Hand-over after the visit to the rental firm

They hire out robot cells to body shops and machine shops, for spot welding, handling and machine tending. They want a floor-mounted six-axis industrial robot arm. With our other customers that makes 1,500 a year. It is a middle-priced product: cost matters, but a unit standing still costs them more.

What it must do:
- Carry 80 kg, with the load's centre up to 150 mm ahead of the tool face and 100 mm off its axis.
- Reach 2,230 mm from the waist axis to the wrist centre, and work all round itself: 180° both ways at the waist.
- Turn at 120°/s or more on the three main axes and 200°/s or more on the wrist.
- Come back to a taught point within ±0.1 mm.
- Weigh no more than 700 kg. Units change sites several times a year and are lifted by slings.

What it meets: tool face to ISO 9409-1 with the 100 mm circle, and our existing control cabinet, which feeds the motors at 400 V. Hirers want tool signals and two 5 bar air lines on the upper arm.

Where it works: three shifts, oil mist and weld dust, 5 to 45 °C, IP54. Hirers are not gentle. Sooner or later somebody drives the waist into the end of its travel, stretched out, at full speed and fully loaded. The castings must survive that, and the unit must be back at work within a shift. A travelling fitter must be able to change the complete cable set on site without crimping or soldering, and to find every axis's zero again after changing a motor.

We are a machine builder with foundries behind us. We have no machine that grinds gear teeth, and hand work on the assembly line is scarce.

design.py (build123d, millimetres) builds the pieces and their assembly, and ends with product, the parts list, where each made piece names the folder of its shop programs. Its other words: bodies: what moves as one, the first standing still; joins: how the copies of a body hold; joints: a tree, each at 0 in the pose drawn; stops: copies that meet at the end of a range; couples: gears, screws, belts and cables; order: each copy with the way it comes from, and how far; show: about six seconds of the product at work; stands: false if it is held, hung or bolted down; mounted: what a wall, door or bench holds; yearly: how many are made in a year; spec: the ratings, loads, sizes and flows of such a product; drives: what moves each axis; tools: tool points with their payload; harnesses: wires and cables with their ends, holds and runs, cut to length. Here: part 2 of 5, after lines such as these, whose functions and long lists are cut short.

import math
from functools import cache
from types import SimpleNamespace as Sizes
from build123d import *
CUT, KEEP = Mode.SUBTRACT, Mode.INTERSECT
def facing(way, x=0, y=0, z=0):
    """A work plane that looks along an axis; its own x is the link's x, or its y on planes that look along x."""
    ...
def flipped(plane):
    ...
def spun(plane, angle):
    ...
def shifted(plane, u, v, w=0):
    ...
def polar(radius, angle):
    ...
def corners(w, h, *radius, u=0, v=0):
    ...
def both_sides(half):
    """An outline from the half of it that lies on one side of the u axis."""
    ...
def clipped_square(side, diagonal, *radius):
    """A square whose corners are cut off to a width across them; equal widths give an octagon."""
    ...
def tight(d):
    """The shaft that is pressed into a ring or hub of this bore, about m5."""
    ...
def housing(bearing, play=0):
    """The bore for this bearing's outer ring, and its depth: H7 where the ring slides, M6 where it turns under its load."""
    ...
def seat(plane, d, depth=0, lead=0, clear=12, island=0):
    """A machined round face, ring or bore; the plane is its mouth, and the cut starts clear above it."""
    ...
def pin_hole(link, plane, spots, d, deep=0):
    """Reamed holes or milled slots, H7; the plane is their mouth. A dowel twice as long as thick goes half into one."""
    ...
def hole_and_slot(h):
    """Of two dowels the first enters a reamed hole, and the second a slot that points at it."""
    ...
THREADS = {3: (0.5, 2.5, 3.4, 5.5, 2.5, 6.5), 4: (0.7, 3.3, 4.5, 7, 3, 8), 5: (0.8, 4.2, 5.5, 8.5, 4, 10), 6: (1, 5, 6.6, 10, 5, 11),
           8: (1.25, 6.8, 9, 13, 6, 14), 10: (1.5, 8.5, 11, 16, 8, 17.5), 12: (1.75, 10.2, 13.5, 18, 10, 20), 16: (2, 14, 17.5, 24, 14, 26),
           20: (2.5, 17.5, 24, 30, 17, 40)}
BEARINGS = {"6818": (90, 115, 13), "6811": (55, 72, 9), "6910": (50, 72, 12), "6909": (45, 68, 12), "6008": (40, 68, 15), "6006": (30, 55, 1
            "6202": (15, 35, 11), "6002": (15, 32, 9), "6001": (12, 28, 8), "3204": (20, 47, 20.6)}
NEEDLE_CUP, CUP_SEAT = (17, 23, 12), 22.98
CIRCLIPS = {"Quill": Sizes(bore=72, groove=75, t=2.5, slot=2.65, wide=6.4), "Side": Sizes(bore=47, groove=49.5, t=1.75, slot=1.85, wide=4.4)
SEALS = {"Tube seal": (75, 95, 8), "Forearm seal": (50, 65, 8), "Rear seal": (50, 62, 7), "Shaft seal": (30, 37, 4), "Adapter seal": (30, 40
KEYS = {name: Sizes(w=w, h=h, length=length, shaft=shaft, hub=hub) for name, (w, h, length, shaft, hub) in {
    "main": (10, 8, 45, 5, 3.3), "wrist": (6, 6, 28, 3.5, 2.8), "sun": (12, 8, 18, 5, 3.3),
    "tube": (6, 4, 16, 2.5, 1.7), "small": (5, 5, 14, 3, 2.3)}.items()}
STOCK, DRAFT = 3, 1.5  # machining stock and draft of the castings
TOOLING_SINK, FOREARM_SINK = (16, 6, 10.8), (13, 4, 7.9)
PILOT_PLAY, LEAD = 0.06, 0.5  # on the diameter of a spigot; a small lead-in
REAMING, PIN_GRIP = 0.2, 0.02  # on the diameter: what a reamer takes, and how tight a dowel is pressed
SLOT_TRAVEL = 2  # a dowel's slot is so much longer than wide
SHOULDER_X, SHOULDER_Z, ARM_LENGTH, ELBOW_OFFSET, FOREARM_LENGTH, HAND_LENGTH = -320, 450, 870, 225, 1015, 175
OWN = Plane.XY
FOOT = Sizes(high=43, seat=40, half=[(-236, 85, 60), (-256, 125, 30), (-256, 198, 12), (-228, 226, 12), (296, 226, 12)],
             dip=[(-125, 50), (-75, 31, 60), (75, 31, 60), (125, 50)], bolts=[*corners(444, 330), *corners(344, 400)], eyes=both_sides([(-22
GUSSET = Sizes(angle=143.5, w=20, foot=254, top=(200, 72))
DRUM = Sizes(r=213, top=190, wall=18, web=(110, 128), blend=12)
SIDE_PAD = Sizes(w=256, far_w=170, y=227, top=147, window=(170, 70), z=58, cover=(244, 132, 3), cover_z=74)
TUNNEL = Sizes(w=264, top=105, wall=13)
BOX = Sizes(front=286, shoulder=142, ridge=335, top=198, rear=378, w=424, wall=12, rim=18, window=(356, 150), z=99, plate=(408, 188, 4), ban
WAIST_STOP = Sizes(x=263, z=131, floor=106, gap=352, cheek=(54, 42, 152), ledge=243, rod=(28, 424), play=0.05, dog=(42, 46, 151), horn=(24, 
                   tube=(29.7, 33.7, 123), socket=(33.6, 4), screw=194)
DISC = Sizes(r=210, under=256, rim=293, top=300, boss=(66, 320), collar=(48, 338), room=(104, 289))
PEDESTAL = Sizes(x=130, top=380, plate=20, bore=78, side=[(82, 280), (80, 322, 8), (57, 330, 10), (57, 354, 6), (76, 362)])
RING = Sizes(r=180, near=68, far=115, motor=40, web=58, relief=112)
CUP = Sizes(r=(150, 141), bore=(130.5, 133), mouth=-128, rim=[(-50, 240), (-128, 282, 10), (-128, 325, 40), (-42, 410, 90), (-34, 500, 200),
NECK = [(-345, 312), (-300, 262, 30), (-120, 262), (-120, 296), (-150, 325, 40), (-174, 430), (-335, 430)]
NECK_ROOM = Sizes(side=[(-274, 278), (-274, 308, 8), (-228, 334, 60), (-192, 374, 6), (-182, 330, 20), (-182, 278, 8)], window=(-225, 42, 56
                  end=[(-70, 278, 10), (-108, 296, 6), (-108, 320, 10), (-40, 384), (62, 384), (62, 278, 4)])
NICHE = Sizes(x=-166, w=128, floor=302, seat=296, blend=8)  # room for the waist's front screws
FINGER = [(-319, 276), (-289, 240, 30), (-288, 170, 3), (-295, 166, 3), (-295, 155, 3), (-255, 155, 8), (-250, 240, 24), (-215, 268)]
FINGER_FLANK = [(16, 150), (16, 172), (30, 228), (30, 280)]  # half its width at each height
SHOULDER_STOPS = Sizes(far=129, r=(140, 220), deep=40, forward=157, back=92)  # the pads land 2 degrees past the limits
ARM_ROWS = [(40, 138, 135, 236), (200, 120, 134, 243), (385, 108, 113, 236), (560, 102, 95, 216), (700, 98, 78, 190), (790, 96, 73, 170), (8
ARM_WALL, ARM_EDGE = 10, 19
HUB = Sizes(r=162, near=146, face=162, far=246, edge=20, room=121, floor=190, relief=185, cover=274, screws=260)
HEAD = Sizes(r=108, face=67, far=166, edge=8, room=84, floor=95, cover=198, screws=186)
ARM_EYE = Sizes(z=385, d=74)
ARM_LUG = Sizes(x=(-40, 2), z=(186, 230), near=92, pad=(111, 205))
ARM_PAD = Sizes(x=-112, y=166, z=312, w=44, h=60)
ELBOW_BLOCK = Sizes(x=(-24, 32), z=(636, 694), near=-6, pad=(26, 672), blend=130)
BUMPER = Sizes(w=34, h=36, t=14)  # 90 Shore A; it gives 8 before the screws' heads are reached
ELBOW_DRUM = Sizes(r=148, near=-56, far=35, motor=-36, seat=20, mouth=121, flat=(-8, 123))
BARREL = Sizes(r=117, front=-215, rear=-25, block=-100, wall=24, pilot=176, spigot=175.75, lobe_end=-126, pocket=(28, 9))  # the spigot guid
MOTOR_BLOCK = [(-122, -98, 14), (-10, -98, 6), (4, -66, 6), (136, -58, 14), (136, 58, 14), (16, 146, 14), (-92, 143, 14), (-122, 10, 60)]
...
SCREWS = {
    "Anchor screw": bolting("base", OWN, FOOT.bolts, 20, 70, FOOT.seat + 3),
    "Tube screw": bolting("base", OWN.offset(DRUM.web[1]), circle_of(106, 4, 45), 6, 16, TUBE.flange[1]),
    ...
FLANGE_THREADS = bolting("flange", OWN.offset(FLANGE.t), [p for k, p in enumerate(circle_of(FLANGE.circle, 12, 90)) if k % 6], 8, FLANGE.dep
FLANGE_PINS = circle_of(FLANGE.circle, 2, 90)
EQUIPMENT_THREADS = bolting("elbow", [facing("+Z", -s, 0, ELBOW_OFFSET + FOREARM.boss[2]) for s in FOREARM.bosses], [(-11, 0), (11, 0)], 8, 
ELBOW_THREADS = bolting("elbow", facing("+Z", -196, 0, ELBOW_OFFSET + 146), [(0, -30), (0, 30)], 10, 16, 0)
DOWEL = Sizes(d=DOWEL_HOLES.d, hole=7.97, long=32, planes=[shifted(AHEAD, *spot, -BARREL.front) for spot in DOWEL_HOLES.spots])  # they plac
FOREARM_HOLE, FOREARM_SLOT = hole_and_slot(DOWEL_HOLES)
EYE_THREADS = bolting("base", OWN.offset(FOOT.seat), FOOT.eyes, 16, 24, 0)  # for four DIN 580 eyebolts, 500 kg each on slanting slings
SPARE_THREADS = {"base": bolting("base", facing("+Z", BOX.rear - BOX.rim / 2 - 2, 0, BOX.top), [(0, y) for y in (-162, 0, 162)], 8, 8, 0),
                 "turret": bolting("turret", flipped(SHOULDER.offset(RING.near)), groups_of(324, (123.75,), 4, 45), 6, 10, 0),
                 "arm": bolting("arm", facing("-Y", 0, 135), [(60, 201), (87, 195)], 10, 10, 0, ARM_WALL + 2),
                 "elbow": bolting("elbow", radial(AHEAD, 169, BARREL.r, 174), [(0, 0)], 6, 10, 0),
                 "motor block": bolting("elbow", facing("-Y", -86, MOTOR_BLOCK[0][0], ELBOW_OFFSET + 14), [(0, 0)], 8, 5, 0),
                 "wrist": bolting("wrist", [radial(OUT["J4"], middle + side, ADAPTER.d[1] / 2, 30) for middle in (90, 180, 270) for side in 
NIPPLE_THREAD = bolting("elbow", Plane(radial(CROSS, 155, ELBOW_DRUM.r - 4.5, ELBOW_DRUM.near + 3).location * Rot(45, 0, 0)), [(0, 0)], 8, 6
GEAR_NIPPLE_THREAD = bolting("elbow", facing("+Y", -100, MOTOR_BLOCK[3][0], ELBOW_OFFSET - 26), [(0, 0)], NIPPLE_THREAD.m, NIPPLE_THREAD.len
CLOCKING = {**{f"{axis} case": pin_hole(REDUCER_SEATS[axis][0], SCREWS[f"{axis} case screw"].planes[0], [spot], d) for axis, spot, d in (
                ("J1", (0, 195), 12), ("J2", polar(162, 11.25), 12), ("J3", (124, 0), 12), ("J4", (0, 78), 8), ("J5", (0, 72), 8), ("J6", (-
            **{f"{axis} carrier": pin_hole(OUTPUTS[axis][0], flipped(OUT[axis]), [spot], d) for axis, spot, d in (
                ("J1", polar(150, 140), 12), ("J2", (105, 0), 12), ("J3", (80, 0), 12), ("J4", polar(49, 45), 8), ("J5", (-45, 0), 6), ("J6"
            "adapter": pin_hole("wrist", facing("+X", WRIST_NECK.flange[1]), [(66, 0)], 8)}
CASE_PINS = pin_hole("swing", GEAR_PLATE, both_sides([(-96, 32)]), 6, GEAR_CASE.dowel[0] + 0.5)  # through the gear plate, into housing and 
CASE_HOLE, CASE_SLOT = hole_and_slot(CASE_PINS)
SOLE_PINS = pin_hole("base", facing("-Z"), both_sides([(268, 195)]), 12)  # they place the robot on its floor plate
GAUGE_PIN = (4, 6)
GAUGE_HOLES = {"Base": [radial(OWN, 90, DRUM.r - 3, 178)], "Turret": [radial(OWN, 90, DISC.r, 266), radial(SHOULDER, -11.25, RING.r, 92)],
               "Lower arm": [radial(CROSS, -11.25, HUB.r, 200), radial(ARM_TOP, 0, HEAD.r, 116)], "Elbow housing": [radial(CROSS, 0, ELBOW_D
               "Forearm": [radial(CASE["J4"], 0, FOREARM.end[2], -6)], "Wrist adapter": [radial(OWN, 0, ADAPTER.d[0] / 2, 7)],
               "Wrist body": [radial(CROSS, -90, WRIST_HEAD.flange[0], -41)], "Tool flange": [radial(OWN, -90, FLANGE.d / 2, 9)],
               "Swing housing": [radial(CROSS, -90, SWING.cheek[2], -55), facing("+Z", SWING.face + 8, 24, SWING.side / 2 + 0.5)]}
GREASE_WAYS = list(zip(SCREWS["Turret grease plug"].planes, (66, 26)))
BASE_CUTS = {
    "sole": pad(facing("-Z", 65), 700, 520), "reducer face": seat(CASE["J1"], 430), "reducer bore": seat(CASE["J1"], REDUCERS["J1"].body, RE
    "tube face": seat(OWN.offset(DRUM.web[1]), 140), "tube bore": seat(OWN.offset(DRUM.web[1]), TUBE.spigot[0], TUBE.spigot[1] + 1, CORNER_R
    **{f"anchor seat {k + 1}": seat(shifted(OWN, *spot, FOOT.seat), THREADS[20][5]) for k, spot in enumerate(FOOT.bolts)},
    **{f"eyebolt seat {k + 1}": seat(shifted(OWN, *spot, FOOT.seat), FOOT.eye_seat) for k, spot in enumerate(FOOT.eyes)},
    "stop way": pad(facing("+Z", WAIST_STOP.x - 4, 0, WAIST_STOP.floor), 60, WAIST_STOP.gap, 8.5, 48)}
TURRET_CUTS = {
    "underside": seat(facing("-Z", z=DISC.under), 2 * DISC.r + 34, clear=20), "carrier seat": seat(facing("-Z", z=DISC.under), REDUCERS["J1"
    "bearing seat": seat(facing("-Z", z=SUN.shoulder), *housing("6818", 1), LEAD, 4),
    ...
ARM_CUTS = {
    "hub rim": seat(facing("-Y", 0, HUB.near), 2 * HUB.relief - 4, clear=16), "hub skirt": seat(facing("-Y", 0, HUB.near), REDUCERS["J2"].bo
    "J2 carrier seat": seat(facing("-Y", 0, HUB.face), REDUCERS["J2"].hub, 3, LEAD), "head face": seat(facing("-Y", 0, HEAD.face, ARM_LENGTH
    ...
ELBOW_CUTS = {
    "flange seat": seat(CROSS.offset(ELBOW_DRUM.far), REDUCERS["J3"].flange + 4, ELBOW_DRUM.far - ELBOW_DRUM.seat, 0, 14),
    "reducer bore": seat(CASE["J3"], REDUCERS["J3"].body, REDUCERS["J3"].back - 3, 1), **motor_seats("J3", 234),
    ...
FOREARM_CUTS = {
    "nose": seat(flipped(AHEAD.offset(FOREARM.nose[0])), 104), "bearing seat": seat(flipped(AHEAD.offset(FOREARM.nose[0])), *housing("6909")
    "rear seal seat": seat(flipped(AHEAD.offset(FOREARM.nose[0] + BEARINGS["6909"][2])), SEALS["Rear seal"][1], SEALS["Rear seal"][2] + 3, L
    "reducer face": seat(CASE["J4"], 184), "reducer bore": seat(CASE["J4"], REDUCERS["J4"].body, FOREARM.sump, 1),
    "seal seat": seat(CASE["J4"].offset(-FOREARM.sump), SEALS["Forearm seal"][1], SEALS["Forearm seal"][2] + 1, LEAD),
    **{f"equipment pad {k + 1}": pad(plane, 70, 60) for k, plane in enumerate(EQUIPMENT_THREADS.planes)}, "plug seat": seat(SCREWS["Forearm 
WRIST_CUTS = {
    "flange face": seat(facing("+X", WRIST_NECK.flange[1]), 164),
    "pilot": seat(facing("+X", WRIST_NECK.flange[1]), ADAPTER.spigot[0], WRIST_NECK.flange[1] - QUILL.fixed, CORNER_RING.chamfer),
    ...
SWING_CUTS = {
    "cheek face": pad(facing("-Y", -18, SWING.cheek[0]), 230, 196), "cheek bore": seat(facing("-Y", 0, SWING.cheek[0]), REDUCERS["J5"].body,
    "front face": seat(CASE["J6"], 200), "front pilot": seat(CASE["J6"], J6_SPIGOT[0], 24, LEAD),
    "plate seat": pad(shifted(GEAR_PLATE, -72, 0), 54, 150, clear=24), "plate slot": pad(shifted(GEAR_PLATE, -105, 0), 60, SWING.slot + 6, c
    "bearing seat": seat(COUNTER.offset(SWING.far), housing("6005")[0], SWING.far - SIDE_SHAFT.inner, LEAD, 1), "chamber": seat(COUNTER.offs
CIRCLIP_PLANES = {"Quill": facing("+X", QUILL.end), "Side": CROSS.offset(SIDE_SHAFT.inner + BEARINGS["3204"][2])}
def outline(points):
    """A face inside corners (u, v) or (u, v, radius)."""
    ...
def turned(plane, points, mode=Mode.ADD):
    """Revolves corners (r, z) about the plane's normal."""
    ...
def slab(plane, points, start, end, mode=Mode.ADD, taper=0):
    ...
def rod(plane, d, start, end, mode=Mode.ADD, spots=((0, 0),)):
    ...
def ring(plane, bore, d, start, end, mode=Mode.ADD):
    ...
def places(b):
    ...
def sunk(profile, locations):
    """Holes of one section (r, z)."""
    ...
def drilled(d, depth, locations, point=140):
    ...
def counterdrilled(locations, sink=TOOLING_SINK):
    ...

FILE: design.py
def reamed(*patterns, frame=OWN, under=0):
    for h in patterns:
        r, pilot = (h.d - under) / 2, (h.d - REAMING) / 2
        sunk([(0, 0), (r, 0), (r, -h.deep), (pilot, -h.deep), (pilot, -h.deep - 1), (0, -h.deep - 1 - pilot * math.tan(math.radians(20)))], [frame.location.inverse() * p for p in places(h)])


def slot_plane(h, frame=OWN):
    """The mouth of a dowel's slot; its x points away from the spigot or the other dowel."""
    u, v = h.spots[0]
    return spun(Plane(frame.location.inverse() * places(h)[0]), math.degrees(math.atan2(v, u)))


def dowel_slots(*joints, frame=OWN):
    for h in (CLOCKING[joint] if isinstance(joint, str) else joint for joint in joints):
        with BuildSketch(slot_plane(h, frame), mode=Mode.PRIVATE) as slot:
            SlotOverall(h.d + SLOT_TRAVEL, h.d)
        extrude(slot.sketch, -h.deep, mode=CUT)


def opposite(h, gap=0):
    """The same pin holes in the piece across the joint."""
    return pin_hole(h.link, flipped(h.planes[0].offset(gap)), [(u, -v) for u, v in h.spots], h.d, h.deep)


def gauge_holes(piece):
    drilled(*GAUGE_PIN, [plane.location for plane in GAUGE_HOLES[piece]], 118)


def pattern_of(pattern):
    return SCREWS[pattern] if isinstance(pattern, str) else pattern


def tapped(*patterns, frame=OWN):
    for b in map(pattern_of, patterns):
        below = [(b.core / 2, -b.thread)] * (not b.through) + [(b.core / 2, -b.drilled), (0, -b.drilled - b.core / 2 * math.tan(math.radians(20)))]
        sunk([(0, 0), (b.m / 2, 0), (b.m / 2, -b.thread), *below], [frame.location.inverse() * p for p in places(b)])


def cleared(pattern, counterbore=0, frame=OWN):
    """Clearance holes in the piece that these screws clamp, which is built on the frame."""
    b = pattern_of(pattern)
    hole, sink = THREADS[b.m][2] / 2, b.sink / 2
    top = [(hole, b.grip), (sink, b.grip), (sink, b.grip + counterbore)] if counterbore else [(hole, b.grip)]
    sunk([(0, 0), (hole, 0), *top, (0, b.grip + counterbore)], [frame.location.inverse() * p for p in places(b)])


def machined(cuts):
    for c in cuts.values():
        if hasattr(c, "w"):
            slab(c.plane, corners(c.w, c.h, c.r), 0, c.clear, CUT)
        else:
            r = c.d / 2
            mouth = [(r, -c.lead), (r + c.lead, 0)] if c.lead else []
            turned(c.plane, [(c.island / 2, -c.depth), (r, -c.depth), *mouth, (r + c.lead, c.clear), (c.island / 2, c.clear)], CUT)


def boss(plane, w, h, deep, r=6, taper=5):
    """A drafted cast pad under a face that is machined later."""
    grow = 2 * (deep + STOCK) * math.tan(math.radians(taper))
    slab(plane, corners(w + grow, h + grow, r + grow / 2), -deep, STOCK, taper=taper)


# Castings: the skin, the room inside it, and the piece as machined
@cache
def base_skin():
    with BuildPart() as skin:
        slab(OWN, both_sides(FOOT.half), -STOCK, FOOT.high, taper=DRAFT)
        fillet(skin.edges().group_by(Axis.Z)[-1], 4)
        slab(facing("+X"), FOOT.dip, -270, -150, CUT)
        turned(OWN, [(0, 20), (DRUM.r + 10, 20), (DRUM.r + 9, FOOT.high - 1), (DRUM.r, FOOT.high + 6, DRUM.blend), (DRUM.r - 4, DRUM.top + STOCK), (0, DRUM.top + STOCK)])
        for w, middle in ((SIDE_PAD.w + 8, 44.5 - SIDE_PAD.y), (SIDE_PAD.far_w, SIDE_PAD.y - 48)):
            slab(OWN, corners(w, 100, 9, v=middle), -STOCK, SIDE_PAD.top, taper=DRAFT)
        slab(SIDE_FACE, corners(2 * SIDE_PAD.w, 2 * SIDE_PAD.top), 0, 20, CUT)
        slab(OWN, corners(200, TUNNEL.w, u=BOX.front - 70), -STOCK, TUNNEL.top, taper=DRAFT)
        with BuildPart():
            slab(facing("-Y"), [(BOX.front - 3, -STOCK), (BOX.rear, -STOCK), (BOX.rear, BOX.top), (BOX.ridge, BOX.top, 12), (BOX.front + 1, BOX.shoulder, 12)], -BOX.w, BOX.w)
            slab(facing("+X"), [(-BOX.w / 2 - 2, -STOCK), (BOX.w / 2 + 2, -STOCK), (BOX.w / 2 - 3, BOX.top, 8), (3 - BOX.w / 2, BOX.top, 8)], 0, 2 * BOX.rear, KEEP)
        start, half = BOX.band[0], BOX.w / 2 + BOX.band[1]
        with BuildPart():
            slab(facing("+X"), [(-half - 2, -STOCK), (half + 2, -STOCK), (half - 3, BOX.top, 8), (3 - half, BOX.top, 8)], start - 10, BOX.rear)
            slab(facing("-Y"), [(start - 3, -STOCK), (BOX.rear, -STOCK), (BOX.rear, BOX.top), (start + 3, BOX.top)], -BOX.w, BOX.w, KEEP)
        long, wide, top = WAIST_STOP.cheek
        slab(OWN, corners(long, WAIST_STOP.gap + wide, u=WAIST_STOP.ledge + long / 2), FOOT.high - 1, TUNNEL.top, taper=DRAFT)
        for side in (-1, 1):
            slab(OWN, corners(long, wide, 6, u=WAIST_STOP.x + 4, v=side * ((WAIST_STOP.gap + wide) / 2 - 4)), FOOT.high - 1, top, taper=DRAFT)
            with BuildPart():
                slab(spun(OWN, side * GUSSET.angle), corners(100, GUSSET.w, u=DRUM.r), FOOT.seat, GUSSET.top[1], taper=8)
                turned(OWN, [(0, FOOT.seat), (GUSSET.foot, FOOT.seat), GUSSET.top, (0, GUSSET.top[1])], KEEP)
        pocket = REDUCERS["J1"].body / 2 - STOCK
        turned(OWN, [(0, DRUM.web[1] + STOCK), (66, DRUM.web[1] + STOCK), (70, DRUM.web[1] - 2), (pocket - 3, DRUM.web[1] - 2, 8), (pocket, DRUM.top + 5), (0, DRUM.top + 5)], CUT)
    return skin.part


@cache
def base_room():
    """Under the reducer, through the tunnel to the connector box, and out at the side window"""
    with BuildPart() as room:
        r = DRUM.r - DRUM.wall
        turned(OWN, [(0, -10), (r + 2, -10), (r - 2, DRUM.web[0], 10), (38, DRUM.web[0], 8), (37, DRUM.web[1] + 10), (0, DRUM.web[1] + 10)])
        slab(facing("+X"), corners(TUNNEL.w - 2 * TUNNEL.wall - 4, TUNNEL.top - 2 * TUNNEL.wall, 10, v=TUNNEL.top / 2), 100, BOX.ridge)
        slab(facing("-Y"), [(BOX.front + BOX.wall, BOX.wall, 6), (BOX.rear - BOX.rim, BOX.wall, 6), (BOX.rear - BOX.rim, BOX.top - BOX.wall, 6), (BOX.ridge + 5, BOX.top - BOX.wall, 6),
                            (BOX.front + BOX.wall, BOX.shoulder - 5, 6)], BOX.wall + 2 - BOX.w / 2, BOX.w / 2 - BOX.wall - 2)
        slab(facing("+X"), corners(*BOX.window, 10, v=BOX.z), BOX.rear - BOX.rim - 8, BOX.rear + 15)
        slab(facing("-Y"), corners(*SIDE_PAD.window, 15, v=SIDE_PAD.z + 8), 0, SIDE_PAD.y + 12)
    return room.part


def make_base():
    with BuildPart() as base:
        add(base_skin())
        add(base_room(), mode=CUT)
        machined(BASE_CUTS)
        cleared("Anchor screw")
        tapped("J1 case screw", "Tube screw", "Side cover screw", "Panel screw", "Tongue screw", "Base earth screw", "Base drain plug", EYE_THREADS, SPARE_THREADS["base"])
        dowel_slots("J1 case")
        reamed(SOLE_PINS)
        gauge_holes("Base")
        rod(facing("-Y", WAIST_STOP.x, 0, WAIST_STOP.z), WAIST_STOP.rod[0], -WAIST_STOP.rod[1] / 2, WAIST_STOP.rod[1] / 2, CUT)
        screw = SCREWS["Rod screw"]
        rod(screw.planes[0], THREADS[screw.m][2], -screw.grip, screw.grip, CUT)
    return base.part


def shoulder_stop(angle, side):
    """Where the lower arm's bumper lands after this turn forward: the plane of the stop block."""
    x = ARM_LUG.x[side > 0] + side * (BUMPER.t + SHOULDER_STOPS.deep / 2)
    return shifted(spun(SHOULDER, -angle), x, -sum(SHOULDER_STOPS.r) / 2)


@cache
def turret_skin():
    with BuildPart() as skin:
        turned(SHOULDER, [(0, CUP.mouth - 5), (CUP.r[1], CUP.mouth - 5), (CUP.r[0], RING.near, 8), (RING.r, RING.near, 5), (RING.r - 1.5, RING.far + STOCK), (0, RING.far + STOCK)])
        slab(facing("-Y"), NECK, 8 - RING.far, 5 - CUP.mouth)
        slab(facing("+X"), [*CUP.rim, (-200, CUP.rim[-1][1]), (-200, CUP.rim[0][1])], -520, -100, CUT)
        turned(OWN, [(0, DISC.under - STOCK), (DISC.r, DISC.under - STOCK), (DISC.r, DISC.under + 18, 3), (DISC.r - 5, DISC.under + 22, 3), (DISC.r - 6, DISC.rim, 8),
                     (DISC.boss[0] + 6, DISC.top + 3, 8), (*DISC.boss, 5), (DISC.collar[0], DISC.boss[1] + 1, 2), (*DISC.collar, 2), (0, DISC.collar[1] + 1)])
        pedestal = facing("+Z", PEDESTAL.x)
        turned(pedestal, [(0, PEDESTAL.side[0][1]), *PEDESTAL.side, (0, PEDESTAL.side[-1][1])])
        slab(pedestal, clipped_square(MAIN_MOTOR.side + 2, MAIN_MOTOR.across + 6, 6), PEDESTAL.top - PEDESTAL.plate, PEDESTAL.top + STOCK)
        turned(SCREWS["Turret grease plug"].planes[0], [(0, -30), (18, -30), (15, 2, 3), (0, 2)])
        boss(spun(facing("+Z", *polar(188, -37), PEDESTAL.side[1][1] - STOCK), -37), 22, 56, 34)
        boss(facing("+Z", MAST.x + 30, 96, DISC.top), 66, 34, 8)
        with BuildPart():
            boss(facing("+Z", -70, 178, OUTRIGGER.z), 72, 40, 14)
            rod(OWN, 2 * DISC.r - 14, DISC.under, PEDESTAL.top, KEEP)
        with BuildPart():
            slab(facing("-Y"), FINGER, 0, FINGER_FLANK[-1][0], taper=4)
            mirror(about=Plane.XZ)
            slab(facing("+X"), FINGER_FLANK + [(-y, z) for y, z in FINGER_FLANK[::-1]], SHOULDER_X, 0, KEEP)
        with BuildPart(mode=CUT) as niche:
            slab(OWN, corners(70, NICHE.w, 14, u=NICHE.x + 35), NICHE.floor, SHOULDER_Z)
            fillet(niche.edges().group_by(Axis.Z)[0], NICHE.blend)
        for angle, side in ((SHOULDER_STOPS.forward, -1), (-SHOULDER_STOPS.back, 1)):
            slab(shoulder_stop(angle, side), corners(SHOULDER_STOPS.deep, SHOULDER_STOPS.r[1] - SHOULDER_STOPS.r[0], 2), RING.near + 1, SHOULDER_STOPS.far)
        turned(SHOULDER, [(0, RING.motor - STOCK), (CUP.bore[0], RING.motor - STOCK, 6), (CUP.bore[1], CUP.mouth - 20), (0, CUP.mouth - 20)], CUT)
        pocket, floor = REDUCERS["J2"].body / 2 - STOCK, RING.far - REDUCERS["J2"].back + 2
        turned(SHOULDER, [(0, RING.web + 6), (RING.relief, RING.web + 6, 8), (RING.relief + 4, floor), (pocket - 1, floor), (pocket, RING.far + 20), (0, RING.far + 20)], CUT)
    return skin.part


@cache
def turret_room():
    """The waist's gear room with its two chimneys, the hollow of the neck, and the way for the shoulder's input gear"""
    with BuildPart() as room:
        turned(OWN, [(0, DISC.under - 10), (DISC.room[0] + 1, DISC.under - 10), (DISC.room[0], DISC.room[1], 2), (41, DISC.room[1]), (41, DISC.collar[1] + 10), (0, DISC.collar[1] + 10)])
        rod(facing("+Z", PEDESTAL.x), PEDESTAL.bore, DISC.under - 10, PEDESTAL.top + 10)
        rod(SHOULDER, PEDESTAL.bore, RING.motor - 10, RING.web + 14)
        with BuildPart():
            slab(facing("-Y"), NECK_ROOM.side, -RING.far, -CUP.mouth)
            slab(facing("+X"), NECK_ROOM.end, SHOULDER_X, 0, KEEP)
        slab(facing("+Z", *NECK_ROOM.window[:2]), corners(*NECK_ROOM.window[2:], 12), DISC.under - 10, DISC.room[1])
    return room.part


def make_turret():
    with BuildPart() as turret:
        add(turret_skin())
        add(turret_room(), mode=CUT)
        machined(TURRET_CUTS)
        cleared("J1 carrier screw", 30)
        cleared("J1 front screw", 30)
        dowel_slots("J1 carrier", "J2 case")
        gauge_holes("Turret")
        tapped("J1 motor screw", "J2 motor screw", "J2 case screw", "Mast screw", "Outrigger screw", "Turret grease plug", SPARE_THREADS["turret"])
        counterdrilled(places(SCREWS["J2 case screw"]))
        for plane, depth in GREASE_WAYS:
            drilled(THREADS[10][1], depth, [plane.location])
    return turret.part


def arm_loft(wall):
    """The beam of the lower arm; its broad faces are crowned for draft."""
    sections = []
    for z, half, near, far in ARM_ROWS:
        x, a, b, r, crown = half - wall, near + wall, far - wall, ARM_EDGE - wall, half * math.tan(math.radians(DRAFT))
        sections.append(OWN.offset(z) * outline([(0, a), (x, a + crown, r), (x, b - crown, r), (0, b), (-x, b - crown, r), (-x, a + crown, r)]))
    loft(sections)


@cache
def arm_skin():
    with BuildPart() as skin:
        arm_loft(0)
        slab(facing("-Y"), corners(ARM_LUG.x[1] - ARM_LUG.x[0], ARM_LUG.z[1] - ARM_LUG.z[0], 3, u=sum(ARM_LUG.x) / 2, v=sum(ARM_LUG.z) / 2), -HUB.near + 3, -ARM_LUG.near)
        turned(CROSS, [(0, 0), (HUB.relief, 0), (HUB.relief, HUB.near + 2, 2), (0, HUB.near + 2)], CUT)
        turned(CROSS, [(0, HUB.near - STOCK), (HUB.r, HUB.near - STOCK), (HUB.r, HUB.far + STOCK, HUB.edge), (0, HUB.far + STOCK)])
        turned(ARM_TOP, [(0, HEAD.face - STOCK), (HEAD.r, HEAD.face - STOCK), (HEAD.r, HEAD.far + STOCK, HEAD.edge), (0, HEAD.far + STOCK)])
        slab(facing("+X"), [(ELBOW_BLOCK.near, ELBOW_BLOCK.z[0] + 4, 6), (60, ELBOW_BLOCK.z[0], 40), (104, ELBOW_BLOCK.z[0] - ELBOW_BLOCK.blend), (92, ELBOW_BLOCK.z[1]), (ELBOW_BLOCK.near, ELBOW_BLOCK.z[1], 6)], *ELBOW_BLOCK.x)
        for name, deep in (("arm low", 26), ("arm high", 16)):
            boss(CLAMPS[name][1], 84, 24, deep)
        boss(facing("-X", ARM_PAD.x, ARM_PAD.y, ARM_PAD.z), ARM_PAD.w, ARM_PAD.h, 6, taper=20)
    return skin.part


@cache
def arm_room():
    """The hollow of the beam, open to the screw wells at both ends and to the eye"""
    with BuildPart() as room:
        arm_loft(ARM_WALL)
        split(bisect_by=OWN.offset(HUB.room / 2))
        for plane, end in ((CROSS, HUB), (ARM_TOP, HEAD)):
            turned(plane, [(0, 0), (end.r + 36, 0), (end.r + 36, end.face, 10), (end.room + 16, end.floor + 4, 10), (0, end.floor + 4)], CUT)
            turned(plane, [(0, end.far - 20), (end.room + 28, end.far - 20, 10), (end.room + 76, end.far + 16), (end.room + 76, 300), (0, 300)], CUT)
        for plane, end in ((CROSS, HUB), (ARM_TOP, HEAD)):
            turned(plane, [(0, end.floor + STOCK), (end.room - 1, end.floor + STOCK), (end.room + 1, end.far + 25), (0, end.far + 25)])
        rod(facing("+Y", z=ARM_EYE.z), ARM_EYE.d, 98, 150)
        rod(CROSS, REDUCERS["J2"].body, HUB.near - 10, HUB.face - STOCK)
    return room.part


def make_lower_arm():
    with BuildPart() as arm:
        add(arm_skin())
        add(arm_room(), mode=CUT)
        machined(ARM_CUTS)
        cleared("J2 carrier screw")
        cleared("J3 carrier screw")
        tapped("Hub cover screw", "Head cover screw", "Arm clamp screw", "Arm grease plug", "Bumper screw", SPARE_THREADS["arm"])
        dowel_slots("J2 carrier", "J3 carrier")
        gauge_holes("Lower arm")
        counterdrilled([place * Pos(0, 0, -SCREWS["Arm grease plug"].through) * Rot(180, 0, 0) for place in places(SCREWS["Arm grease plug"])])
    return arm.part


@cache
def elbow_skin():
    drum = ELBOW_DRUM
    with BuildPart() as skin:
        turned(CROSS, [(0, drum.near), (drum.r - 2, drum.near, 10), (drum.r, 0), (drum.r - 1, drum.far, 3), (0, drum.far)])
        slab(facing("+X"), [(-100, drum.flat[1] - 3), (drum.flat[0], drum.flat[1]), (drum.flat[0], 200), (-100, 200)], -70, 200, CUT)
        slab(facing("-Y"), corners(100, 40, v=drum.mouth), STOCK - drum.motor, 100, CUT)
        slab(facing("-Y"), ELBOW_NECK, 0, 2 - ELBOW_NECK_Y[0], taper=DRAFT)
        slab(CROSS, [(x, -z, *r) for x, z, *r in ELBOW_NECK], 0, ELBOW_NECK_Y[1], taper=DRAFT)
        slab(shifted(spun(CROSS, -ELBOW_STOP.back), ELBOW_BLOCK.x[1] + BUMPER.t, 0), ELBOW_STOP.horn, 0, ELBOW_STOP.far, taper=DRAFT)
        slab(shifted(spun(CROSS, ELBOW_STOP.down), ELBOW_BLOCK.x[0] - BUMPER.t, 0), ELBOW_STOP.chin, 0, ELBOW_STOP.far, taper=DRAFT)
        for points, near, far in ELBOW_WEBS:
            slab(facing("-Y"), points, -far, -near)
        turned(AHEAD, [(0, -BARREL.block - 16), (BARREL.r - 24, -BARREL.block - 16), (BARREL.r, 14 - BARREL.block, 20), (BARREL.r, STOCK - BARREL.front), (0, STOCK - BARREL.front)])
        with BuildPart() as block:
            slab(facing("+X", z=ELBOW_OFFSET), MOTOR_BLOCK, BARREL.lobe_end - 6, BARREL.rear + STOCK)
            fillet(block.edges().group_by(Axis.X)[0], 5)
        boss(CLAMPS["elbow far"][1], 84, 26, 66, taper=3)
        boss(ELBOW_THREADS.planes[0], 24, 92, 50)
        boss(CLAMPS["elbow near"][1], 84, 26, 14)
        turned(CROSS, [(0, drum.motor - STOCK), (drum.mouth - 1, drum.motor - STOCK, 2), (drum.mouth, drum.near - 12), (0, drum.near - 12)], CUT)
        pocket, floor = REDUCERS["J3"].body / 2 - STOCK, drum.seat - REDUCERS["J3"].back + 2
        turned(CROSS, [(0, floor), (pocket - 1, floor), (pocket, drum.far + 2), (0, drum.far + 2)], CUT)
    return skin.part


@cache
def elbow_room():
    """The wrist's gear room with a way for each pinion, the hollow of the neck, and the way for the elbow's input gear"""
    with BuildPart() as room:
        back, r, throat = BARREL.wall - BARREL.rear, BARREL.pilot / 2 - STOCK, tip_of(WRIST_WHEELS["J4"]) + 4
        turned(AHEAD, [(0, back), (throat, back), (throat, 118), (r, 140, 10), (r, 10 - BARREL.front), (0, 10 - BARREL.front)])
        slab(facing("+X", z=ELBOW_OFFSET), ELBOW_ROOMS.gears, BARREL.lobe_end + 8, -back)
        rod(AHEAD, BARREL.pocket[0], back - BARREL.pocket[1], back)
        slab(facing("-Y"), ELBOW_ROOMS.neck, -8, -ELBOW_NECK_Y[0] - 18)
        slab(facing("-Y"), ELBOW_ROOMS.window, -ELBOW_NECK_Y[1] - 8, 0)
        for axis in WRIST_AXES:
            rod(MOTORS[axis].plane, max(2 * tip_of(WRIST_PINIONS[axis]) + 7, 58), -10, BARREL.rear - BARREL.lobe_end - 8)
        rod(CROSS, PEDESTAL.bore, ELBOW_DRUM.motor - 10, 0)
        rod(CASE["J3"].offset(-REDUCERS["J3"].back), REDUCERS["J3"].body + 4, -3, 5)
    return room.part

def make_elbow_housing():
    with BuildPart() as housing:
        add(elbow_skin())
        add(elbow_room(), mode=CUT)
        machined(ELBOW_CUTS)
        tapped("J3 case screw", "J3 motor screw", "Wrist motor screw", "Forearm screw", "Elbow clamp screw", "Outlet screw", "Elbow grease plug", "Elbow drain plug",
               ELBOW_THREADS, NIPPLE_THREAD, GEAR_NIPPLE_THREAD, SPARE_THREADS["elbow"], SPARE_THREADS["motor block"])
        dowel_slots("J3 case", FOREARM_SLOT)
        reamed(FOREARM_HOLE)
        gauge_holes("Elbow housing")
    return housing.part


@cache
def forearm_skin():
    f, root = FOREARM, -BARREL.front
    with BuildPart() as skin:
        turned(spun(AHEAD, 90), [(0, f.nose[0] - STOCK - 1), (f.nose[1], f.nose[0] - STOCK + 1), (f.nose[1], f.nose[0] + 25, 20), (76, root - 13), (BARREL.pilot / 2 + STOCK, root - 12),
                                 (BARREL.pilot / 2 + STOCK, root - STOCK - 1), (BARREL.r, root - STOCK), (BARREL.r, root + f.flange - 1, 4), (f.cone[0], root + f.flange, 8),
                                 (f.cone[1], f.cone[2], 120), (f.tube, f.flare, 30), (f.end[2], f.end[0], 8), (f.end[2], f.end[1] + STOCK - 1), (0, f.end[1] + STOCK + 2)])
        for plane in EQUIPMENT_THREADS.planes:
            boss(plane, *f.boss[:2], 36)
        turned(SCREWS["Forearm grease plug"].planes[0], [(0, -10), (12, -10), (9, 2), (0, 2)])
    return skin.part


@cache
def forearm_room():
    f, root = FOREARM, -BARREL.front
    with BuildPart() as room:
        turned(spun(AHEAD, 90), [(0, f.nose[0] - 10), (f.throat, f.nose[0] - 10), (f.throat, f.nose[0] + 30, 10), (72, root + 6, 20), (f.cone[1] - f.wall, f.cone[2] - 4, 100),
                                 (f.tube - f.wall, f.flare + 10, 20), (f.throat, f.end[0] - 14), (f.throat, f.end[1] + 10), (0, f.end[1] + 10)])
    return room.part


def make_forearm():
    root = -BARREL.front
    with BuildPart() as forearm:
        add(forearm_skin())
        add(forearm_room(), mode=CUT)
        machined(FOREARM_CUTS)
        ring(AHEAD, BARREL.spigot, 2 * BARREL.r + 10, root - 20, root, CUT)
        ring(AHEAD, BARREL.pilot - 22, 2 * BARREL.r + 10, root - 20, root - 10, CUT)
        cleared("Forearm screw", 14)
        counterdrilled([place * Rot(180, 0, 0) for place in places(SCREWS["Forearm screw"])], FOREARM_SINK)
        for plane in DOWEL.planes:
            rod(plane, DOWEL.hole, 0, DOWEL.long, CUT)
        tapped("J4 case screw", "Forearm grease plug", "J4 grease plug", "Roll retainer screw", EQUIPMENT_THREADS)
        dowel_slots("J4 case")
        gauge_holes("Forearm")
    return forearm.part


@cache
def wrist_skin():
    neck, head, track = WRIST_NECK, WRIST_HEAD, SEAL_SLEEVE.seat / 2 + STOCK
    with BuildPart() as skin:
        turned(facing("+X"), [(0, 0), (neck.r[0] - 2, 0), (neck.r[0], neck.flare[0], 100), (neck.r[1], neck.flare[1], 60), (neck.r[1], neck.flange[0] - STOCK, 3),
                              (neck.flange[2] - 3, neck.flange[0] - 2), (neck.flange[2], neck.flange[0] + 1), (neck.flange[2], neck.flange[1] + STOCK - 1), (0, neck.flange[1] + STOCK + 1)])
        turned(spun(CROSS, 180), [(0, head.flange[1] - STOCK - 1), (head.flange[0], head.flange[1] - STOCK + 1), (head.flange[0], head.flange[2], 3), (head.r, head.flange[2] + 8, 6), (head.r, head.back - 1, 8),
                                  (track, head.back), (track, head.boss + STOCK - 1), (0, head.boss + STOCK)])
    return skin.part


@cache
def wrist_room():
    neck, head = WRIST_NECK, WRIST_HEAD
    with BuildPart() as room:
        turned(facing("+X"), [(0, 0), (26, 0), (32, 20), (32, neck.bore[1] - 3), (35.5, neck.bore[1] + 1), (35.5, neck.flare[0]), (44, neck.flare[1] - 3, 10), (32, QUILL.fixed - 8),
                              (32, neck.flange[1] + 10), (0, neck.flange[1] + 10)])
        turned(spun(CROSS, 180), [(0, head.flange[1] - 10), (head.bore / 2 - 2, head.flange[1] - 10), (head.bore / 2 - 2, head.floor, 8), (0, head.floor + 1)])
    return room.part


def make_wrist_body():
    with BuildPart() as body:
        add(wrist_skin())
        add(wrist_room(), mode=CUT)
        machined(WRIST_CUTS)
        r, top = SEAL_SLEEVE.seat / 2, WRIST_HEAD.boss
        turned(CROSS, [(r, SEAL_SLEEVE.start), (r + 8, SEAL_SLEEVE.start), (r + 8, top), (r - LEAD, top), (r, top - LEAD)], CUT)
        for name, clip in CIRCLIPS.items():
            rod(CIRCLIP_PLANES[name], clip.groove, 0, clip.slot, CUT)
        ring(facing("+X"), WRIST_NECK.behind[0], 2 * WRIST_NECK.flange[2] + 2, WRIST_NECK.flange[0] - WRIST_NECK.behind[1], WRIST_NECK.flange[0], CUT)
        cleared("Wrist screw")
        tapped("J5 carrier screw")
        dowel_slots("J5 carrier", "adapter")
        gauge_holes("Wrist body")
    return body.part


@cache
def swing_skin():
    s = SWING
    low, back = s.cheek[0] - STOCK, s.face + s.plate
    with BuildPart() as skin:
        slab(CROSS, both_sides([(s.face + 1, s.side / 2), (-75, s.side / 2 - 4, 60), (-30, s.cheek[2] - 10)]), low, s.cheek[1], taper=DRAFT)
        turned(CROSS, [(0, low), (s.cheek[2], low), (s.cheek[2] - 1, s.cheek[1], 4), (0, s.cheek[1])])
        turned(CROSS, [(0, low), (58, low), (59, s.cheek[1]), (0, s.cheek[1])], CUT)
        slab(CROSS, corners(24, s.side - 8, 4, u=back + 7), s.cheek[1] - 1, s.cheek[1] + 9, taper=DRAFT)
        with BuildPart():
            flanks = both_sides([(s.face - STOCK - 2, s.side / 2 + 2), (s.shoulder, s.side / 2 + 2, 4)])
            slab(CROSS, [*flanks[:2], (s.tail[0], 0, s.tail[1]), *flanks[2:]], low, s.side / 2, taper=1.1)
            slab(CROSS, corners(80, 200, u=back + 41), s.far + STOCK, s.side, CUT, -DRAFT)
            slab(facing("+X"), both_sides([(low, s.side), (-10, s.side), (s.side / 2 + 1, s.across / math.sqrt(2) - s.side / 2 - 1)]), -200, 0, KEEP)
    return skin.part


def make_swing_housing():
    with BuildPart() as housing:
        add(swing_skin())
        machined(SWING_CUTS)
        tapped("J5 case screw", "J6 case screw", "Gear case screw", "Swing grease plug")
        dowel_slots("J5 case", "J6 case", CASE_SLOT)
        reamed(CASE_HOLE)
        gauge_holes("Swing housing")
    return housing.part


# Turned pieces. A section runs up the outside and back down the bore; the lathe programs follow it.
def bore_of(d, start, end, lead=LEAD):
    return [(d / 2 + lead, end), (d / 2, end - lead), (d / 2, start + lead), (d / 2 + lead, start)]


def seal_sleeve_section():
    r, long, (rise, run) = SEALS["Swing seal"][0] / 2, SEAL_SLEEVE.long, SEAL_SLEEVE.lead
    return [(r - LEAD, 0), (r, LEAD), (r, long - run), (r - rise, long), *bore_of(SEAL_SLEEVE.seat + SEAL_SLEEVE.play, 0, long)]


def make_seal_sleeve():
    """Hard and plunge ground; bonded on the wrist body's boss with retaining compound, which also seals it."""
    with BuildPart() as sleeve:
        turned(OWN, seal_sleeve_section())
    return sleeve.part


def tube_section():
    r, high, spigot = TUBE.d / 2, TUBE.top - DRUM.web[1], (TUBE.spigot[0] - PILOT_PLAY) / 2
    return [(spigot - LEAD, -TUBE.spigot[1]), (spigot, LEAD - TUBE.spigot[1]), (spigot, 0), (TUBE.flange[0] / 2, 0), (TUBE.flange[0] / 2, TUBE.flange[1]),
            (r, TUBE.flange[1]), (r, high - 3), (r - 1, high), *bore_of(TUBE.bore, -TUBE.spigot[1], high, 2)]


def make_cable_tube():
    with BuildPart() as tube:
        turned(OWN, tube_section())
        cleared("Tube screw", frame=OWN.offset(DRUM.web[1]))
    return tube.part


def adapter_section():
    a, seal, (room, floor) = ADAPTER, SEALS["Adapter seal"][1], ADAPTER.room
    top, spigot, hub = a.high + a.spigot[1], (a.spigot[0] - PILOT_PLAY) / 2, REDUCERS["J4"].hub / 2
    return [(a.d[0] / 2 - 1, -a.skirt), (a.d[0] / 2, 1 - a.skirt), (a.d[0] / 2, a.shoulder[0]), (a.d[1] / 2, a.shoulder[1]), (a.d[1] / 2, a.high - 1), (a.d[1] / 2 - 1, a.high),
            (spigot, a.high), (spigot, top - LEAD), (spigot - LEAD, top), (room / 2 + LEAD, top), (room / 2, top - LEAD), (room / 2, floor), (seal / 2 + 1, floor), (seal / 2, floor - 1),
            (seal / 2, a.seal), (a.bore / 2, a.seal), (a.bore / 2, 0), (hub, 0), (hub, LEAD - a.skirt), (hub + LEAD, -a.skirt)]


def make_wrist_adapter():
    with BuildPart() as adapter:
        turned(OWN, adapter_section())
        cleared("J4 carrier screw", 12, OUT["J4"])
        tapped("Wrist screw", "Adapter grease plug", SPARE_THREADS["wrist"], frame=OUT["J4"])
        dowel_slots("J4 carrier", frame=OUT["J4"])
        reamed(opposite(CLOCKING["adapter"]), frame=OUT["J4"], under=PIN_GRIP)
        gauge_holes("Wrist adapter")
    return adapter.part


def wrist_cover_section():
    c, spigot = WRIST_COVER, (WRIST_COVER.pilot - PILOT_PLAY) / 2
    return [(0, -c.spigot), (spigot - LEAD, -c.spigot), (spigot, LEAD - c.spigot), (spigot, 0), (c.d / 2, 0), (c.d / 2, c.t - 1.5), (c.d / 2 - 1.5, c.t), (0, c.t)]


def make_wrist_cover():
    with BuildPart() as cover:
        turned(OWN, wrist_cover_section())
        cleared("Wrist cover screw", 6, flipped(CASE["J5"]))
        tapped("Wrist grease plug", frame=flipped(CASE["J5"]))
    return cover.part


def flange_section():
    f, hub = FLANGE, REDUCERS["J6"].hub / 2
    r, recess = f.d / 2, f.recess[0] / 2
    return [(r - LEAD, -f.skirt), (r, LEAD - f.skirt), (r, f.t - 1), (r - 1, f.t), (recess + LEAD, f.t), (recess, f.t - LEAD), (recess, f.t - f.recess[1]), (0, f.t - f.recess[1]),
            (0, 0), (hub, 0), (hub, LEAD - f.skirt), (hub + LEAD, -f.skirt)]


def make_tool_flange():
    """ISO 9409-1 on a 100 circle: 125 h8, 63 H7, ten M8 and two 8 H7."""
    with BuildPart() as flange:
        turned(OWN, flange_section())
        cleared("Flange screw", 8, OUT["J6"])
        tapped(FLANGE_THREADS)
        tapped("Flange grease plug", frame=OUT["J6"])
        dowel_slots("J6 carrier", frame=OUT["J6"])
        gauge_holes("Tool flange")
        rod(OWN, FLANGE.pin, 0, FLANGE.t, CUT, FLANGE_PINS)
    return flange.part


def end_washer_section(name):
    hole, d, t = END_WASHERS[name]
    return [(d / 2, 0), (d / 2, t - LEAD), (d / 2 - LEAD, t), (hole / 2, t), (hole / 2, 0)]


def make_end_washer(name):
    with BuildPart() as washer:
        turned(OWN, end_washer_section(name))
    return washer.part


def key_seat(d, z, name):
    """The plane of a keyseat's floor, on the +x side of a shaft."""
    return Plane((d / 2 - KEYS[name].shaft, 0, z), (0, 0, 1), (1, 0, 0))


def key_slot(plane, name, mode):
    with BuildSketch(plane, mode=Mode.PRIVATE) as slot:
        SlotOverall(KEYS[name].length, KEYS[name].w)
    extrude(slot.sketch, KEYS[name].h, mode=mode)


def keyway(d, name, start, end):
    reach = d / 2 + KEYS[name].hub
    slab(OWN, corners(reach, KEYS[name].w, u=reach / 2), start, end, CUT)


def spline_end(spline, end):
    """The corners of a shaft's splined end: relief, teeth, lead-in."""
    tip, start = tip_of(spline), end - spline.width
    neck = round(tip - 2.4 * spline.module, 1)
    return [(tip, start - RELIEF), (neck, start - RELIEF), (neck, start), (tip, start), (tip, end - 1), (tip - 1, end)]


def spline_bore(spline):
    return round(spline.module * (spline.teeth - 1.6), 1)


def spline_hole(spline):
    """The broach's section: straight flanks that meet the shaft's at the pitch circle."""
    m, pitch, half = spline.module, spline.module * spline.teeth / 2, 90 / spline.teeth
    flank = [Vector(polar(pitch, half)) + Vector(polar(reach * m, half - 20)) for reach in (-1, 1.25)]
    return [tuple(Vector(corner).rotate(Axis.Z, 4 * half * k))[:2] for k in range(spline.teeth) for corner in both_sides([(p.X, -p.Y) for p in flank])]


def shaft_section(axis):
    """From the rear end, which is keyed and lightly pressed, forward to the spline."""
    s = SHAFTS[axis]
    length, r, a, nose = s.rear - s.front, s.d / 2, tight(s.seat[0]) / 2, s.nose[0] / 2
    inside = [*bore_of(s.bore, 0, length)[:2], (s.bore / 2, s.mouth[1]), (s.mouth[0] / 2, s.mouth[1]), (s.mouth[0] / 2, 0)] if s.bore else [(0, length), (0, 0)]
    shoulder = [(r, s.seat[1])]
    if axis == "J4":
        _, seal, wide = SEALS["Shaft seal"]
        inside = [*bore_of(seal, 0, length)[:2], (seal / 2, length - wide), (s.bore / 2, length - wide), *inside[2:]]
        shoulder = [(r - LEAD, s.seat[1]), (r, s.seat[1] + 3 * LEAD)]  # it leads the rear seal's lip on
    step = [(r, length - s.nose[1] - RAMP), (nose, length - s.nose[1])] * (nose < r)
    return [(a - LEAD, 0), (a, LEAD), (a, s.seat[1]), *shoulder, *step, (nose, length - SPLINES[axis].width - RELIEF - RAMP), *spline_end(SPLINES[axis], length), *inside]


def shaft_key(axis):
    return key_seat(SHAFTS[axis].seat[0], SHAFTS[axis].key_at, SHAFTS[axis].key)


def make_drive_shaft(axis):
    s = SHAFTS[axis]
    with BuildPart() as shaft:
        turned(OWN, shaft_section(axis))
        key_slot(shaft_key(axis), s.key, CUT)
        spur_teeth(SPLINES[axis], s.rear - s.front - SPLINES[axis].width)
        if not s.bore:
            tapped("Wheel end screw", frame=AHEAD.offset(-s.rear))
    return shaft.part


def stepped(steps):
    """The outside of a shaft whose seats (diameter, from, to) take pressed hubs and rings."""
    points = [(tight(d) / 2, z) for d, *ends in steps for z in ends]
    (a, low), (b, high) = points[0], points[-1]
    return [(a - LEAD, low), (a, low + LEAD), *points[1:-1], (b, high - LEAD), (b - LEAD, high)]


def key_on(step, name):
    d, start, end = step
    return key_seat(d, (start + end) / 2, name)


def side_keys(shaft):
    return [key_on(step, "small") for step in shaft.steps if step[0] in (TWIST_BEVEL.bore, SIDE_GEAR.bore)]


QUILL_KEY, SPINDLE_KEY = key_on(QUILL.steps[0], BEND_BEVEL.key), key_on(SPINDLE.steps[0], TWIST_BEVEL.key)


def side_shaft_section(s):
    return [(0, s.steps[0][1]), *stepped(s.steps), (0, s.steps[-1][2])]


def make_side_shaft():
    with BuildPart() as shaft:
        turned(OWN, side_shaft_section(SIDE_SHAFT))
        for plane in side_keys(SIDE_SHAFT):
            key_slot(plane, "small", CUT)
        tapped("Counter end screw", frame=COUNTER)
    return shaft.part


def make_cross_shaft():
    with BuildPart() as shaft:
        turned(OWN, side_shaft_section(CROSS_SHAFT))
        for plane in side_keys(CROSS_SHAFT):
            key_slot(plane, "small", CUT)
        tapped("Cross end screw", frame=CROSS)
    return shaft.part


def quill_section():
    """The floor of the spindle bearing's seat is relieved, so that it bears on the outer ring only."""
    nose, rear, bore, (relief, deep) = QUILL.steps[0][1], housing("6002")[0], QUILL.bore / 2, QUILL.relief
    return [*stepped(QUILL.steps), *bore_of(rear, nose, QUILL.end)[:2], (rear / 2, SPINDLE.fixed), (relief / 2, SPINDLE.fixed), (relief / 2, SPINDLE.fixed - deep), (bore, SPINDLE.fixed - deep),
            (bore, nose + NEEDLE_CUP[2]), (CUP_SEAT / 2, nose + NEEDLE_CUP[2]), *bore_of(CUP_SEAT, nose, QUILL.end)[2:]]


def make_bend_quill():
    with BuildPart() as quill:
        turned(OWN, quill_section())
        key_slot(QUILL_KEY, BEND_BEVEL.key, CUT)
        tapped("Coupling screw", frame=NECK_PLANE)
    return quill.part


def coupling_section():
    c, spigot = COUPLING, (housing("6002")[0] - PIN_GRIP) / 2
    return [(spigot - LEAD, -c.spigot), (spigot, LEAD - c.spigot), (spigot, 0), (c.d / 2, 0), (c.d / 2, c.t - 1), (c.d / 2 - 1, c.t), *bore_of(spline_bore(SPLINES["J5"]), -c.spigot, c.t, 1)]


def make_bend_coupling():
    """It takes the J5 shaft's spline, and keeps the spindle's bearing in the quill."""
    with BuildPart() as coupling:
        turned(OWN, coupling_section())
        slab(OWN, spline_hole(SPLINES["J5"]), -COUPLING.spigot, COUPLING.t, CUT)
        cleared("Coupling screw", frame=NECK_PLANE.offset(QUILL.end))
    return coupling.part


def spindle_section():
    (gear, start, shoulder), (race, _, _), (bearing, fixed, end) = SPINDLE.steps
    a, b = tight(gear) / 2, tight(bearing) / 2
    return [(0, start), (a - LEAD, start), (a, start + LEAD), (a, shoulder), (race / 2, shoulder), (race / 2, fixed), (b, fixed), (b, end - LEAD),
            *spline_end(SPLINES["J6"], SPINDLE.end), (0, SPINDLE.end)]


def make_twist_spindle():
    with BuildPart() as spindle:
        turned(OWN, spindle_section())
        key_slot(SPINDLE_KEY, TWIST_BEVEL.key, CUT)
        spur_teeth(SPLINES["J6"], SPINDLE.end - SPLINES["J6"].width)
        tapped("Spindle end screw", frame=NECK_PLANE)
    return spindle.part


def sleeve_section():
    r = SLEEVE.d / 2
    return [(r - LEAD, 0), (r, LEAD), (r, SLEEVE.long - LEAD), (r - LEAD, SLEEVE.long), *bore_of(spline_bore(SPLINES["J6"]), 0, SLEEVE.long, 1)]


def make_spline_sleeve():
    """Bonded on the J6 shaft's spline with retaining compound; the spindle's slides in it."""
    with BuildPart() as sleeve:
        turned(OWN, sleeve_section())
        slab(OWN, spline_hole(SPLINES["J6"]), 0, SLEEVE.long, CUT)
    return sleeve.part


# Gears. Each has a tooth and its keyway on +x.
def backlash_of(gear):
    return BACKLASH if gear in SPLINES.values() else SPUR_BACKLASH * gear.module


def half_tooth(module, teeth, radius, backlash=BACKLASH):
    """Half the angle that a 20 degree involute tooth takes at this radius; half of the mesh's backlash comes off each gear."""
    pressure, pitch = math.radians(20), module * teeth / 2
    roll = math.acos(min(pitch * math.cos(pressure) / radius, 1))
    return math.degrees((math.pi * module - backlash) / (4 * pitch) + math.tan(pressure) - pressure - math.tan(roll) + roll)


def spur_teeth(gear, start):
    """Cuts the gaps between the teeth."""
    m, pitch, middle = gear.module, gear.module * gear.teeth / 2, 180 / gear.teeth
    root, base = pitch - 1.25 * m, pitch * math.cos(math.radians(20))
    radii, edges, sides = [max(root, base), pitch, pitch + 1.25 * m], [], []
    for side in (-1, 1):
        foot, *flank = [polar(r, middle + side * (middle - half_tooth(m, gear.teeth, r, backlash_of(gear)))) for r in (root, *radii)]
        edges += [Edge.make_three_point_arc(*flank)] + ([Edge.make_line(foot, flank[0])] if base > root else [])
        sides.append((foot, flank[-1]))
    gap = Face(Wire([*edges, *(Edge.make_line(a, b) for a, b in zip(*sides))]))
    extrude([Pos(0, 0, start) * Rot(0, 0, 2 * k * middle) * gap for k in range(gear.teeth)], gear.width, dir=(0, 0, 1), mode=CUT)


def tip_of(gear):
    return gear.module * (gear.teeth + 2) / 2


def centre_gear_section():
    return [(tip_of(CENTRE_GEAR), 0), (tip_of(CENTRE_GEAR), CENTRE_GEAR.width), *bore_of(CENTRE_GEAR.bore, 0, CENTRE_GEAR.width, 1)]


def make_centre_gear():
    with BuildPart() as gear:
        turned(OWN, centre_gear_section())
        spur_teeth(CENTRE_GEAR, 0)
        keyway(CENTRE_GEAR.bore, "sun", 0, CENTRE_GEAR.width)
    return gear.part


def pinion_of(axis):
    """A motor pinion's sizes and its length from the shaft's collar."""
    if axis == "J1":
        return WAIST_PINION, WAIST_PINION.length
    return WRIST_PINIONS[axis], BARREL.rear - WRIST_MOTOR.collar[1] - WRIST_DRIVES[axis].x + WRIST_PINIONS[axis].width


def pinion_section(axis):
    (p, length), shaft = pinion_of(axis), MOTORS[axis].kind.shaft[0]
    recess = [(p.recess / 2, length), (p.recess / 2, p.keyed)] if length > p.keyed else []
    return [(p.hub / 2 - 1, 0), (p.hub / 2, 1), (p.hub / 2, length - p.width), (tip_of(p), length - p.width), (tip_of(p), length), *recess, *bore_of(shaft, 0, p.keyed)]


def make_pinion(axis):
    (p, length), motor = pinion_of(axis), MOTORS[axis].kind
    with BuildPart() as pinion:
        turned(OWN, pinion_section(axis))
        spur_teeth(p, length - p.width)
        keyway(motor.shaft[0], motor.key, 0, p.keyed)
    return pinion.part


def wheel_section(axis):
    w, tip, wide = WRIST_DRIVES[axis], tip_of(WRIST_WHEELS[axis]), WRIST_WHEELS[axis].width
    inside = bore_of(w.bore, 0, w.length)
    if w.bearing:
        outer, deep = housing(w.bearing)
        inside = [*inside[:2], (w.bore / 2, deep), (outer / 2, deep), (outer / 2, LEAD), (outer / 2 + LEAD, 0)]
    return [(tip, 0), (tip, wide), (w.hub / 2, wide), (w.hub / 2, w.length - 1.5), (w.hub / 2 - 1.5, w.length), *inside]


def wheel_screws(axis):
    return [SCREWS[f"{axis} {name} screw"] for name in ("retainer", "hub") if WRIST_DRIVES[axis].bearing]


def make_wheel(axis):
    with BuildPart() as wheel:
        turned(OWN, wheel_section(axis))
        spur_teeth(WRIST_WHEELS[axis], 0)
        keyway(WRIST_DRIVES[axis].bore, SHAFTS[axis].key, 0, WRIST_DRIVES[axis].length)
        tapped(*wheel_screws(axis), frame=AHEAD.offset(-WRIST_DRIVES[axis].x))
    return wheel.part


def plain_gear_section(g):
    return [(tip_of(g), 0), (tip_of(g), g.width), *bore_of(g.bore, 0, g.width)]


def make_side_gear():
    with BuildPart() as gear:
        turned(OWN, plain_gear_section(SIDE_GEAR))
        spur_teeth(SIDE_GEAR, 0)
        keyway(SIDE_GEAR.bore, "small", 0, SIDE_GEAR.width)
    return gear.part


def make_idler_gear():
    with BuildPart() as idler:
        turned(OWN, plain_gear_section(IDLER_GEAR))
        spur_teeth(IDLER_GEAR, 0)
    return idler.part


def cone_point(gear, height, toe=False):
    """(r, z) from a mitre gear's apex of the point at this height above the pitch cone, at the heel or the toe."""
    cone = gear.module * gear.teeth / math.sqrt(2)
    share = 1 - toe * gear.face / cone
    return share * (cone + height) / math.sqrt(2), share * (cone - height) / math.sqrt(2)


def bevel_section(g):
    dish, heel = cone_point(g, 0, True), cone_point(g, 0)
    return [(sum(dish) - g.toe, g.toe), cone_point(g, TOOTH[0] * g.module, True), cone_point(g, TOOTH[0] * g.module), (sum(heel) - g.shoulder, g.shoulder), (g.hub / 2, g.shoulder),
            (g.hub / 2, g.end - LEAD), (g.hub / 2 - LEAD, g.end), *bore_of(g.bore, g.toe, g.end)]


def bevel_gap(g):
    """One side of a gap on the back cone, as (across, height above the pitch cone): root, pitch line, tip."""
    teeth, cone = g.teeth * math.sqrt(2), g.module * g.teeth / math.sqrt(2)
    points = [polar(r, 180 / teeth - half_tooth(g.module, teeth, r)) for r in (cone - (TOOTH[1] - 0.12) * g.module, cone, cone + 1.15 * g.module)]
    return [(across, along - cone) for along, across in points]


def make_bevel_gear(g):
    """A mitre gear about +z with its apex at the origin."""
    cone, (root, pitch, tip) = g.module * g.teeth / math.sqrt(2), bevel_gap(g)
    other = [(-u, v) for u, v in (root, pitch, tip)]
    gap = Face(Wire([Edge.make_three_point_arc(root, pitch, tip), Edge.make_line(tip, other[2]), Edge.make_three_point_arc(*other),
                     Edge.make_three_point_arc(root, (0, -TOOTH[1] * g.module), other[0])]))
    with BuildPart() as gear:
        turned(OWN, bevel_section(g))
        with BuildPart(mode=Mode.PRIVATE) as cutter:
            loft([Plane(Vector(1, 0, 1).normalized() * far, (0, 1, 0), (-1, 0, -1)) * gap.scale(far / cone, about=(0, 0, 0)) for far in (cone - g.face - 2, cone + 2)], ruled=True)
        with PolarLocations(0, g.teeth, 180 / g.teeth):
            add(cutter.part, mode=CUT)
        keyway(g.bore, g.key, 0, g.end)
        if g is BEND_BEVEL:
            tapped("Quill hub screw", frame=NECK_PLANE)
    return gear.part


# The gear case on the far side of the wrist, its two flat joints closed with flange sealant
GEAR_TOP = GEAR_PLATE.offset(GEAR_CASE.plate)
# The plate rides on the wrist body's boss in the swing bearing, which keeps the idler and the seal on their centres under side loads. Its outer ring floats 0.5 each way.
SWING_SEAT = seat(GEAR_TOP, *housing("6811", 1), LEAD)
GEAR_PLATE_CUTS = {"boss way": seat(GEAR_TOP, SEALS["Swing seal"][0] + 4, GEAR_CASE.plate + 1), "bearing seat": SWING_SEAT,
                   "seal seat": seat(GEAR_TOP.offset(-SWING_SEAT.depth), *SEALS["Swing seal"][1:], LEAD, 1),
                   "idler recess": seat(shifted(GEAR_TOP, SWING.counter / 2, 0), 2 * tip_of(IDLER_GEAR) + 4, IDLER.spacers[0]),
                   "gear way": seat(shifted(GEAR_TOP, SWING.counter, 0), SWING.chamber, GEAR_CASE.plate + 1)}
BEARING_CAP = seat(flipped(COUNTER.offset(SWING.far)), BEARINGS["6005"][1] + 1, SIDE_SHAFT.inner + BEARINGS["6005"][2] - SWING.far + 0.1)  # it keeps the countershaft's bearing in
# The countershaft is located by its inner bearing; the outer one floats in a seat 1 deeper than it is wide.
GEAR_COVER_CUTS = {**{f"{name} room": seat(shifted(flipped(GEAR_TOP), x, 0), d + 4, GEAR_CASE.room)
                      for name, x, d in (("cross", 0, SEALS["Swing seal"][0]), ("idler", SWING.counter / 2, 2 * tip_of(IDLER_GEAR)), ("counter", SWING.counter, 2 * tip_of(SIDE_GEAR)))},
                   "end screw pocket": seat(flipped(GEAR_TOP).offset(-GEAR_CASE.room), END_WASHERS["gear"][1] + 4, 9),
                   "counter seat": seat(shifted(flipped(GEAR_TOP), SWING.counter, 0, -GEAR_CASE.room), *housing("6001", 1), LEAD)}
PLATE_PINS = [pin_hole("swing", GEAR_TOP, spots, d, GEAR_CASE.plate + 0.5) for spots, d in ((CASE_PINS.spots, CASE_PINS.d), ([(SWING.counter / 2, 0)], IDLER.pin[0]))]
# The idler's pin places the cover and one dowel clocks it, in a slot that points at the pin; the other dowel stands clear.
COVER_PIN, COVER_DOWELS = pin_hole("swing", flipped(MIDDLE.offset(SIDE_SHAFT.outer)), [(0, 0)], IDLER.pin[0], 6.5), opposite(CASE_PINS, GEAR_CASE.plate)
COVER_SLOT = hole_and_slot(pin_hole("swing", flipped(GEAR_TOP), [(SWING.counter / 2, 0), COVER_DOWELS.spots[1]], CASE_PINS.d, CASE_PINS.deep))[1]


def make_gear_plate():
    with BuildPart() as plate:
        slab(GEAR_PLATE, both_sides(GEAR_CASE.half), 0, GEAR_CASE.plate)
        machined(GEAR_PLATE_CUTS | {"bearing cap": BEARING_CAP})
        cleared("Gear case screw")
        tapped("Gear cover screw")
        reamed(*PLATE_PINS, under=PIN_GRIP)
    return plate.part
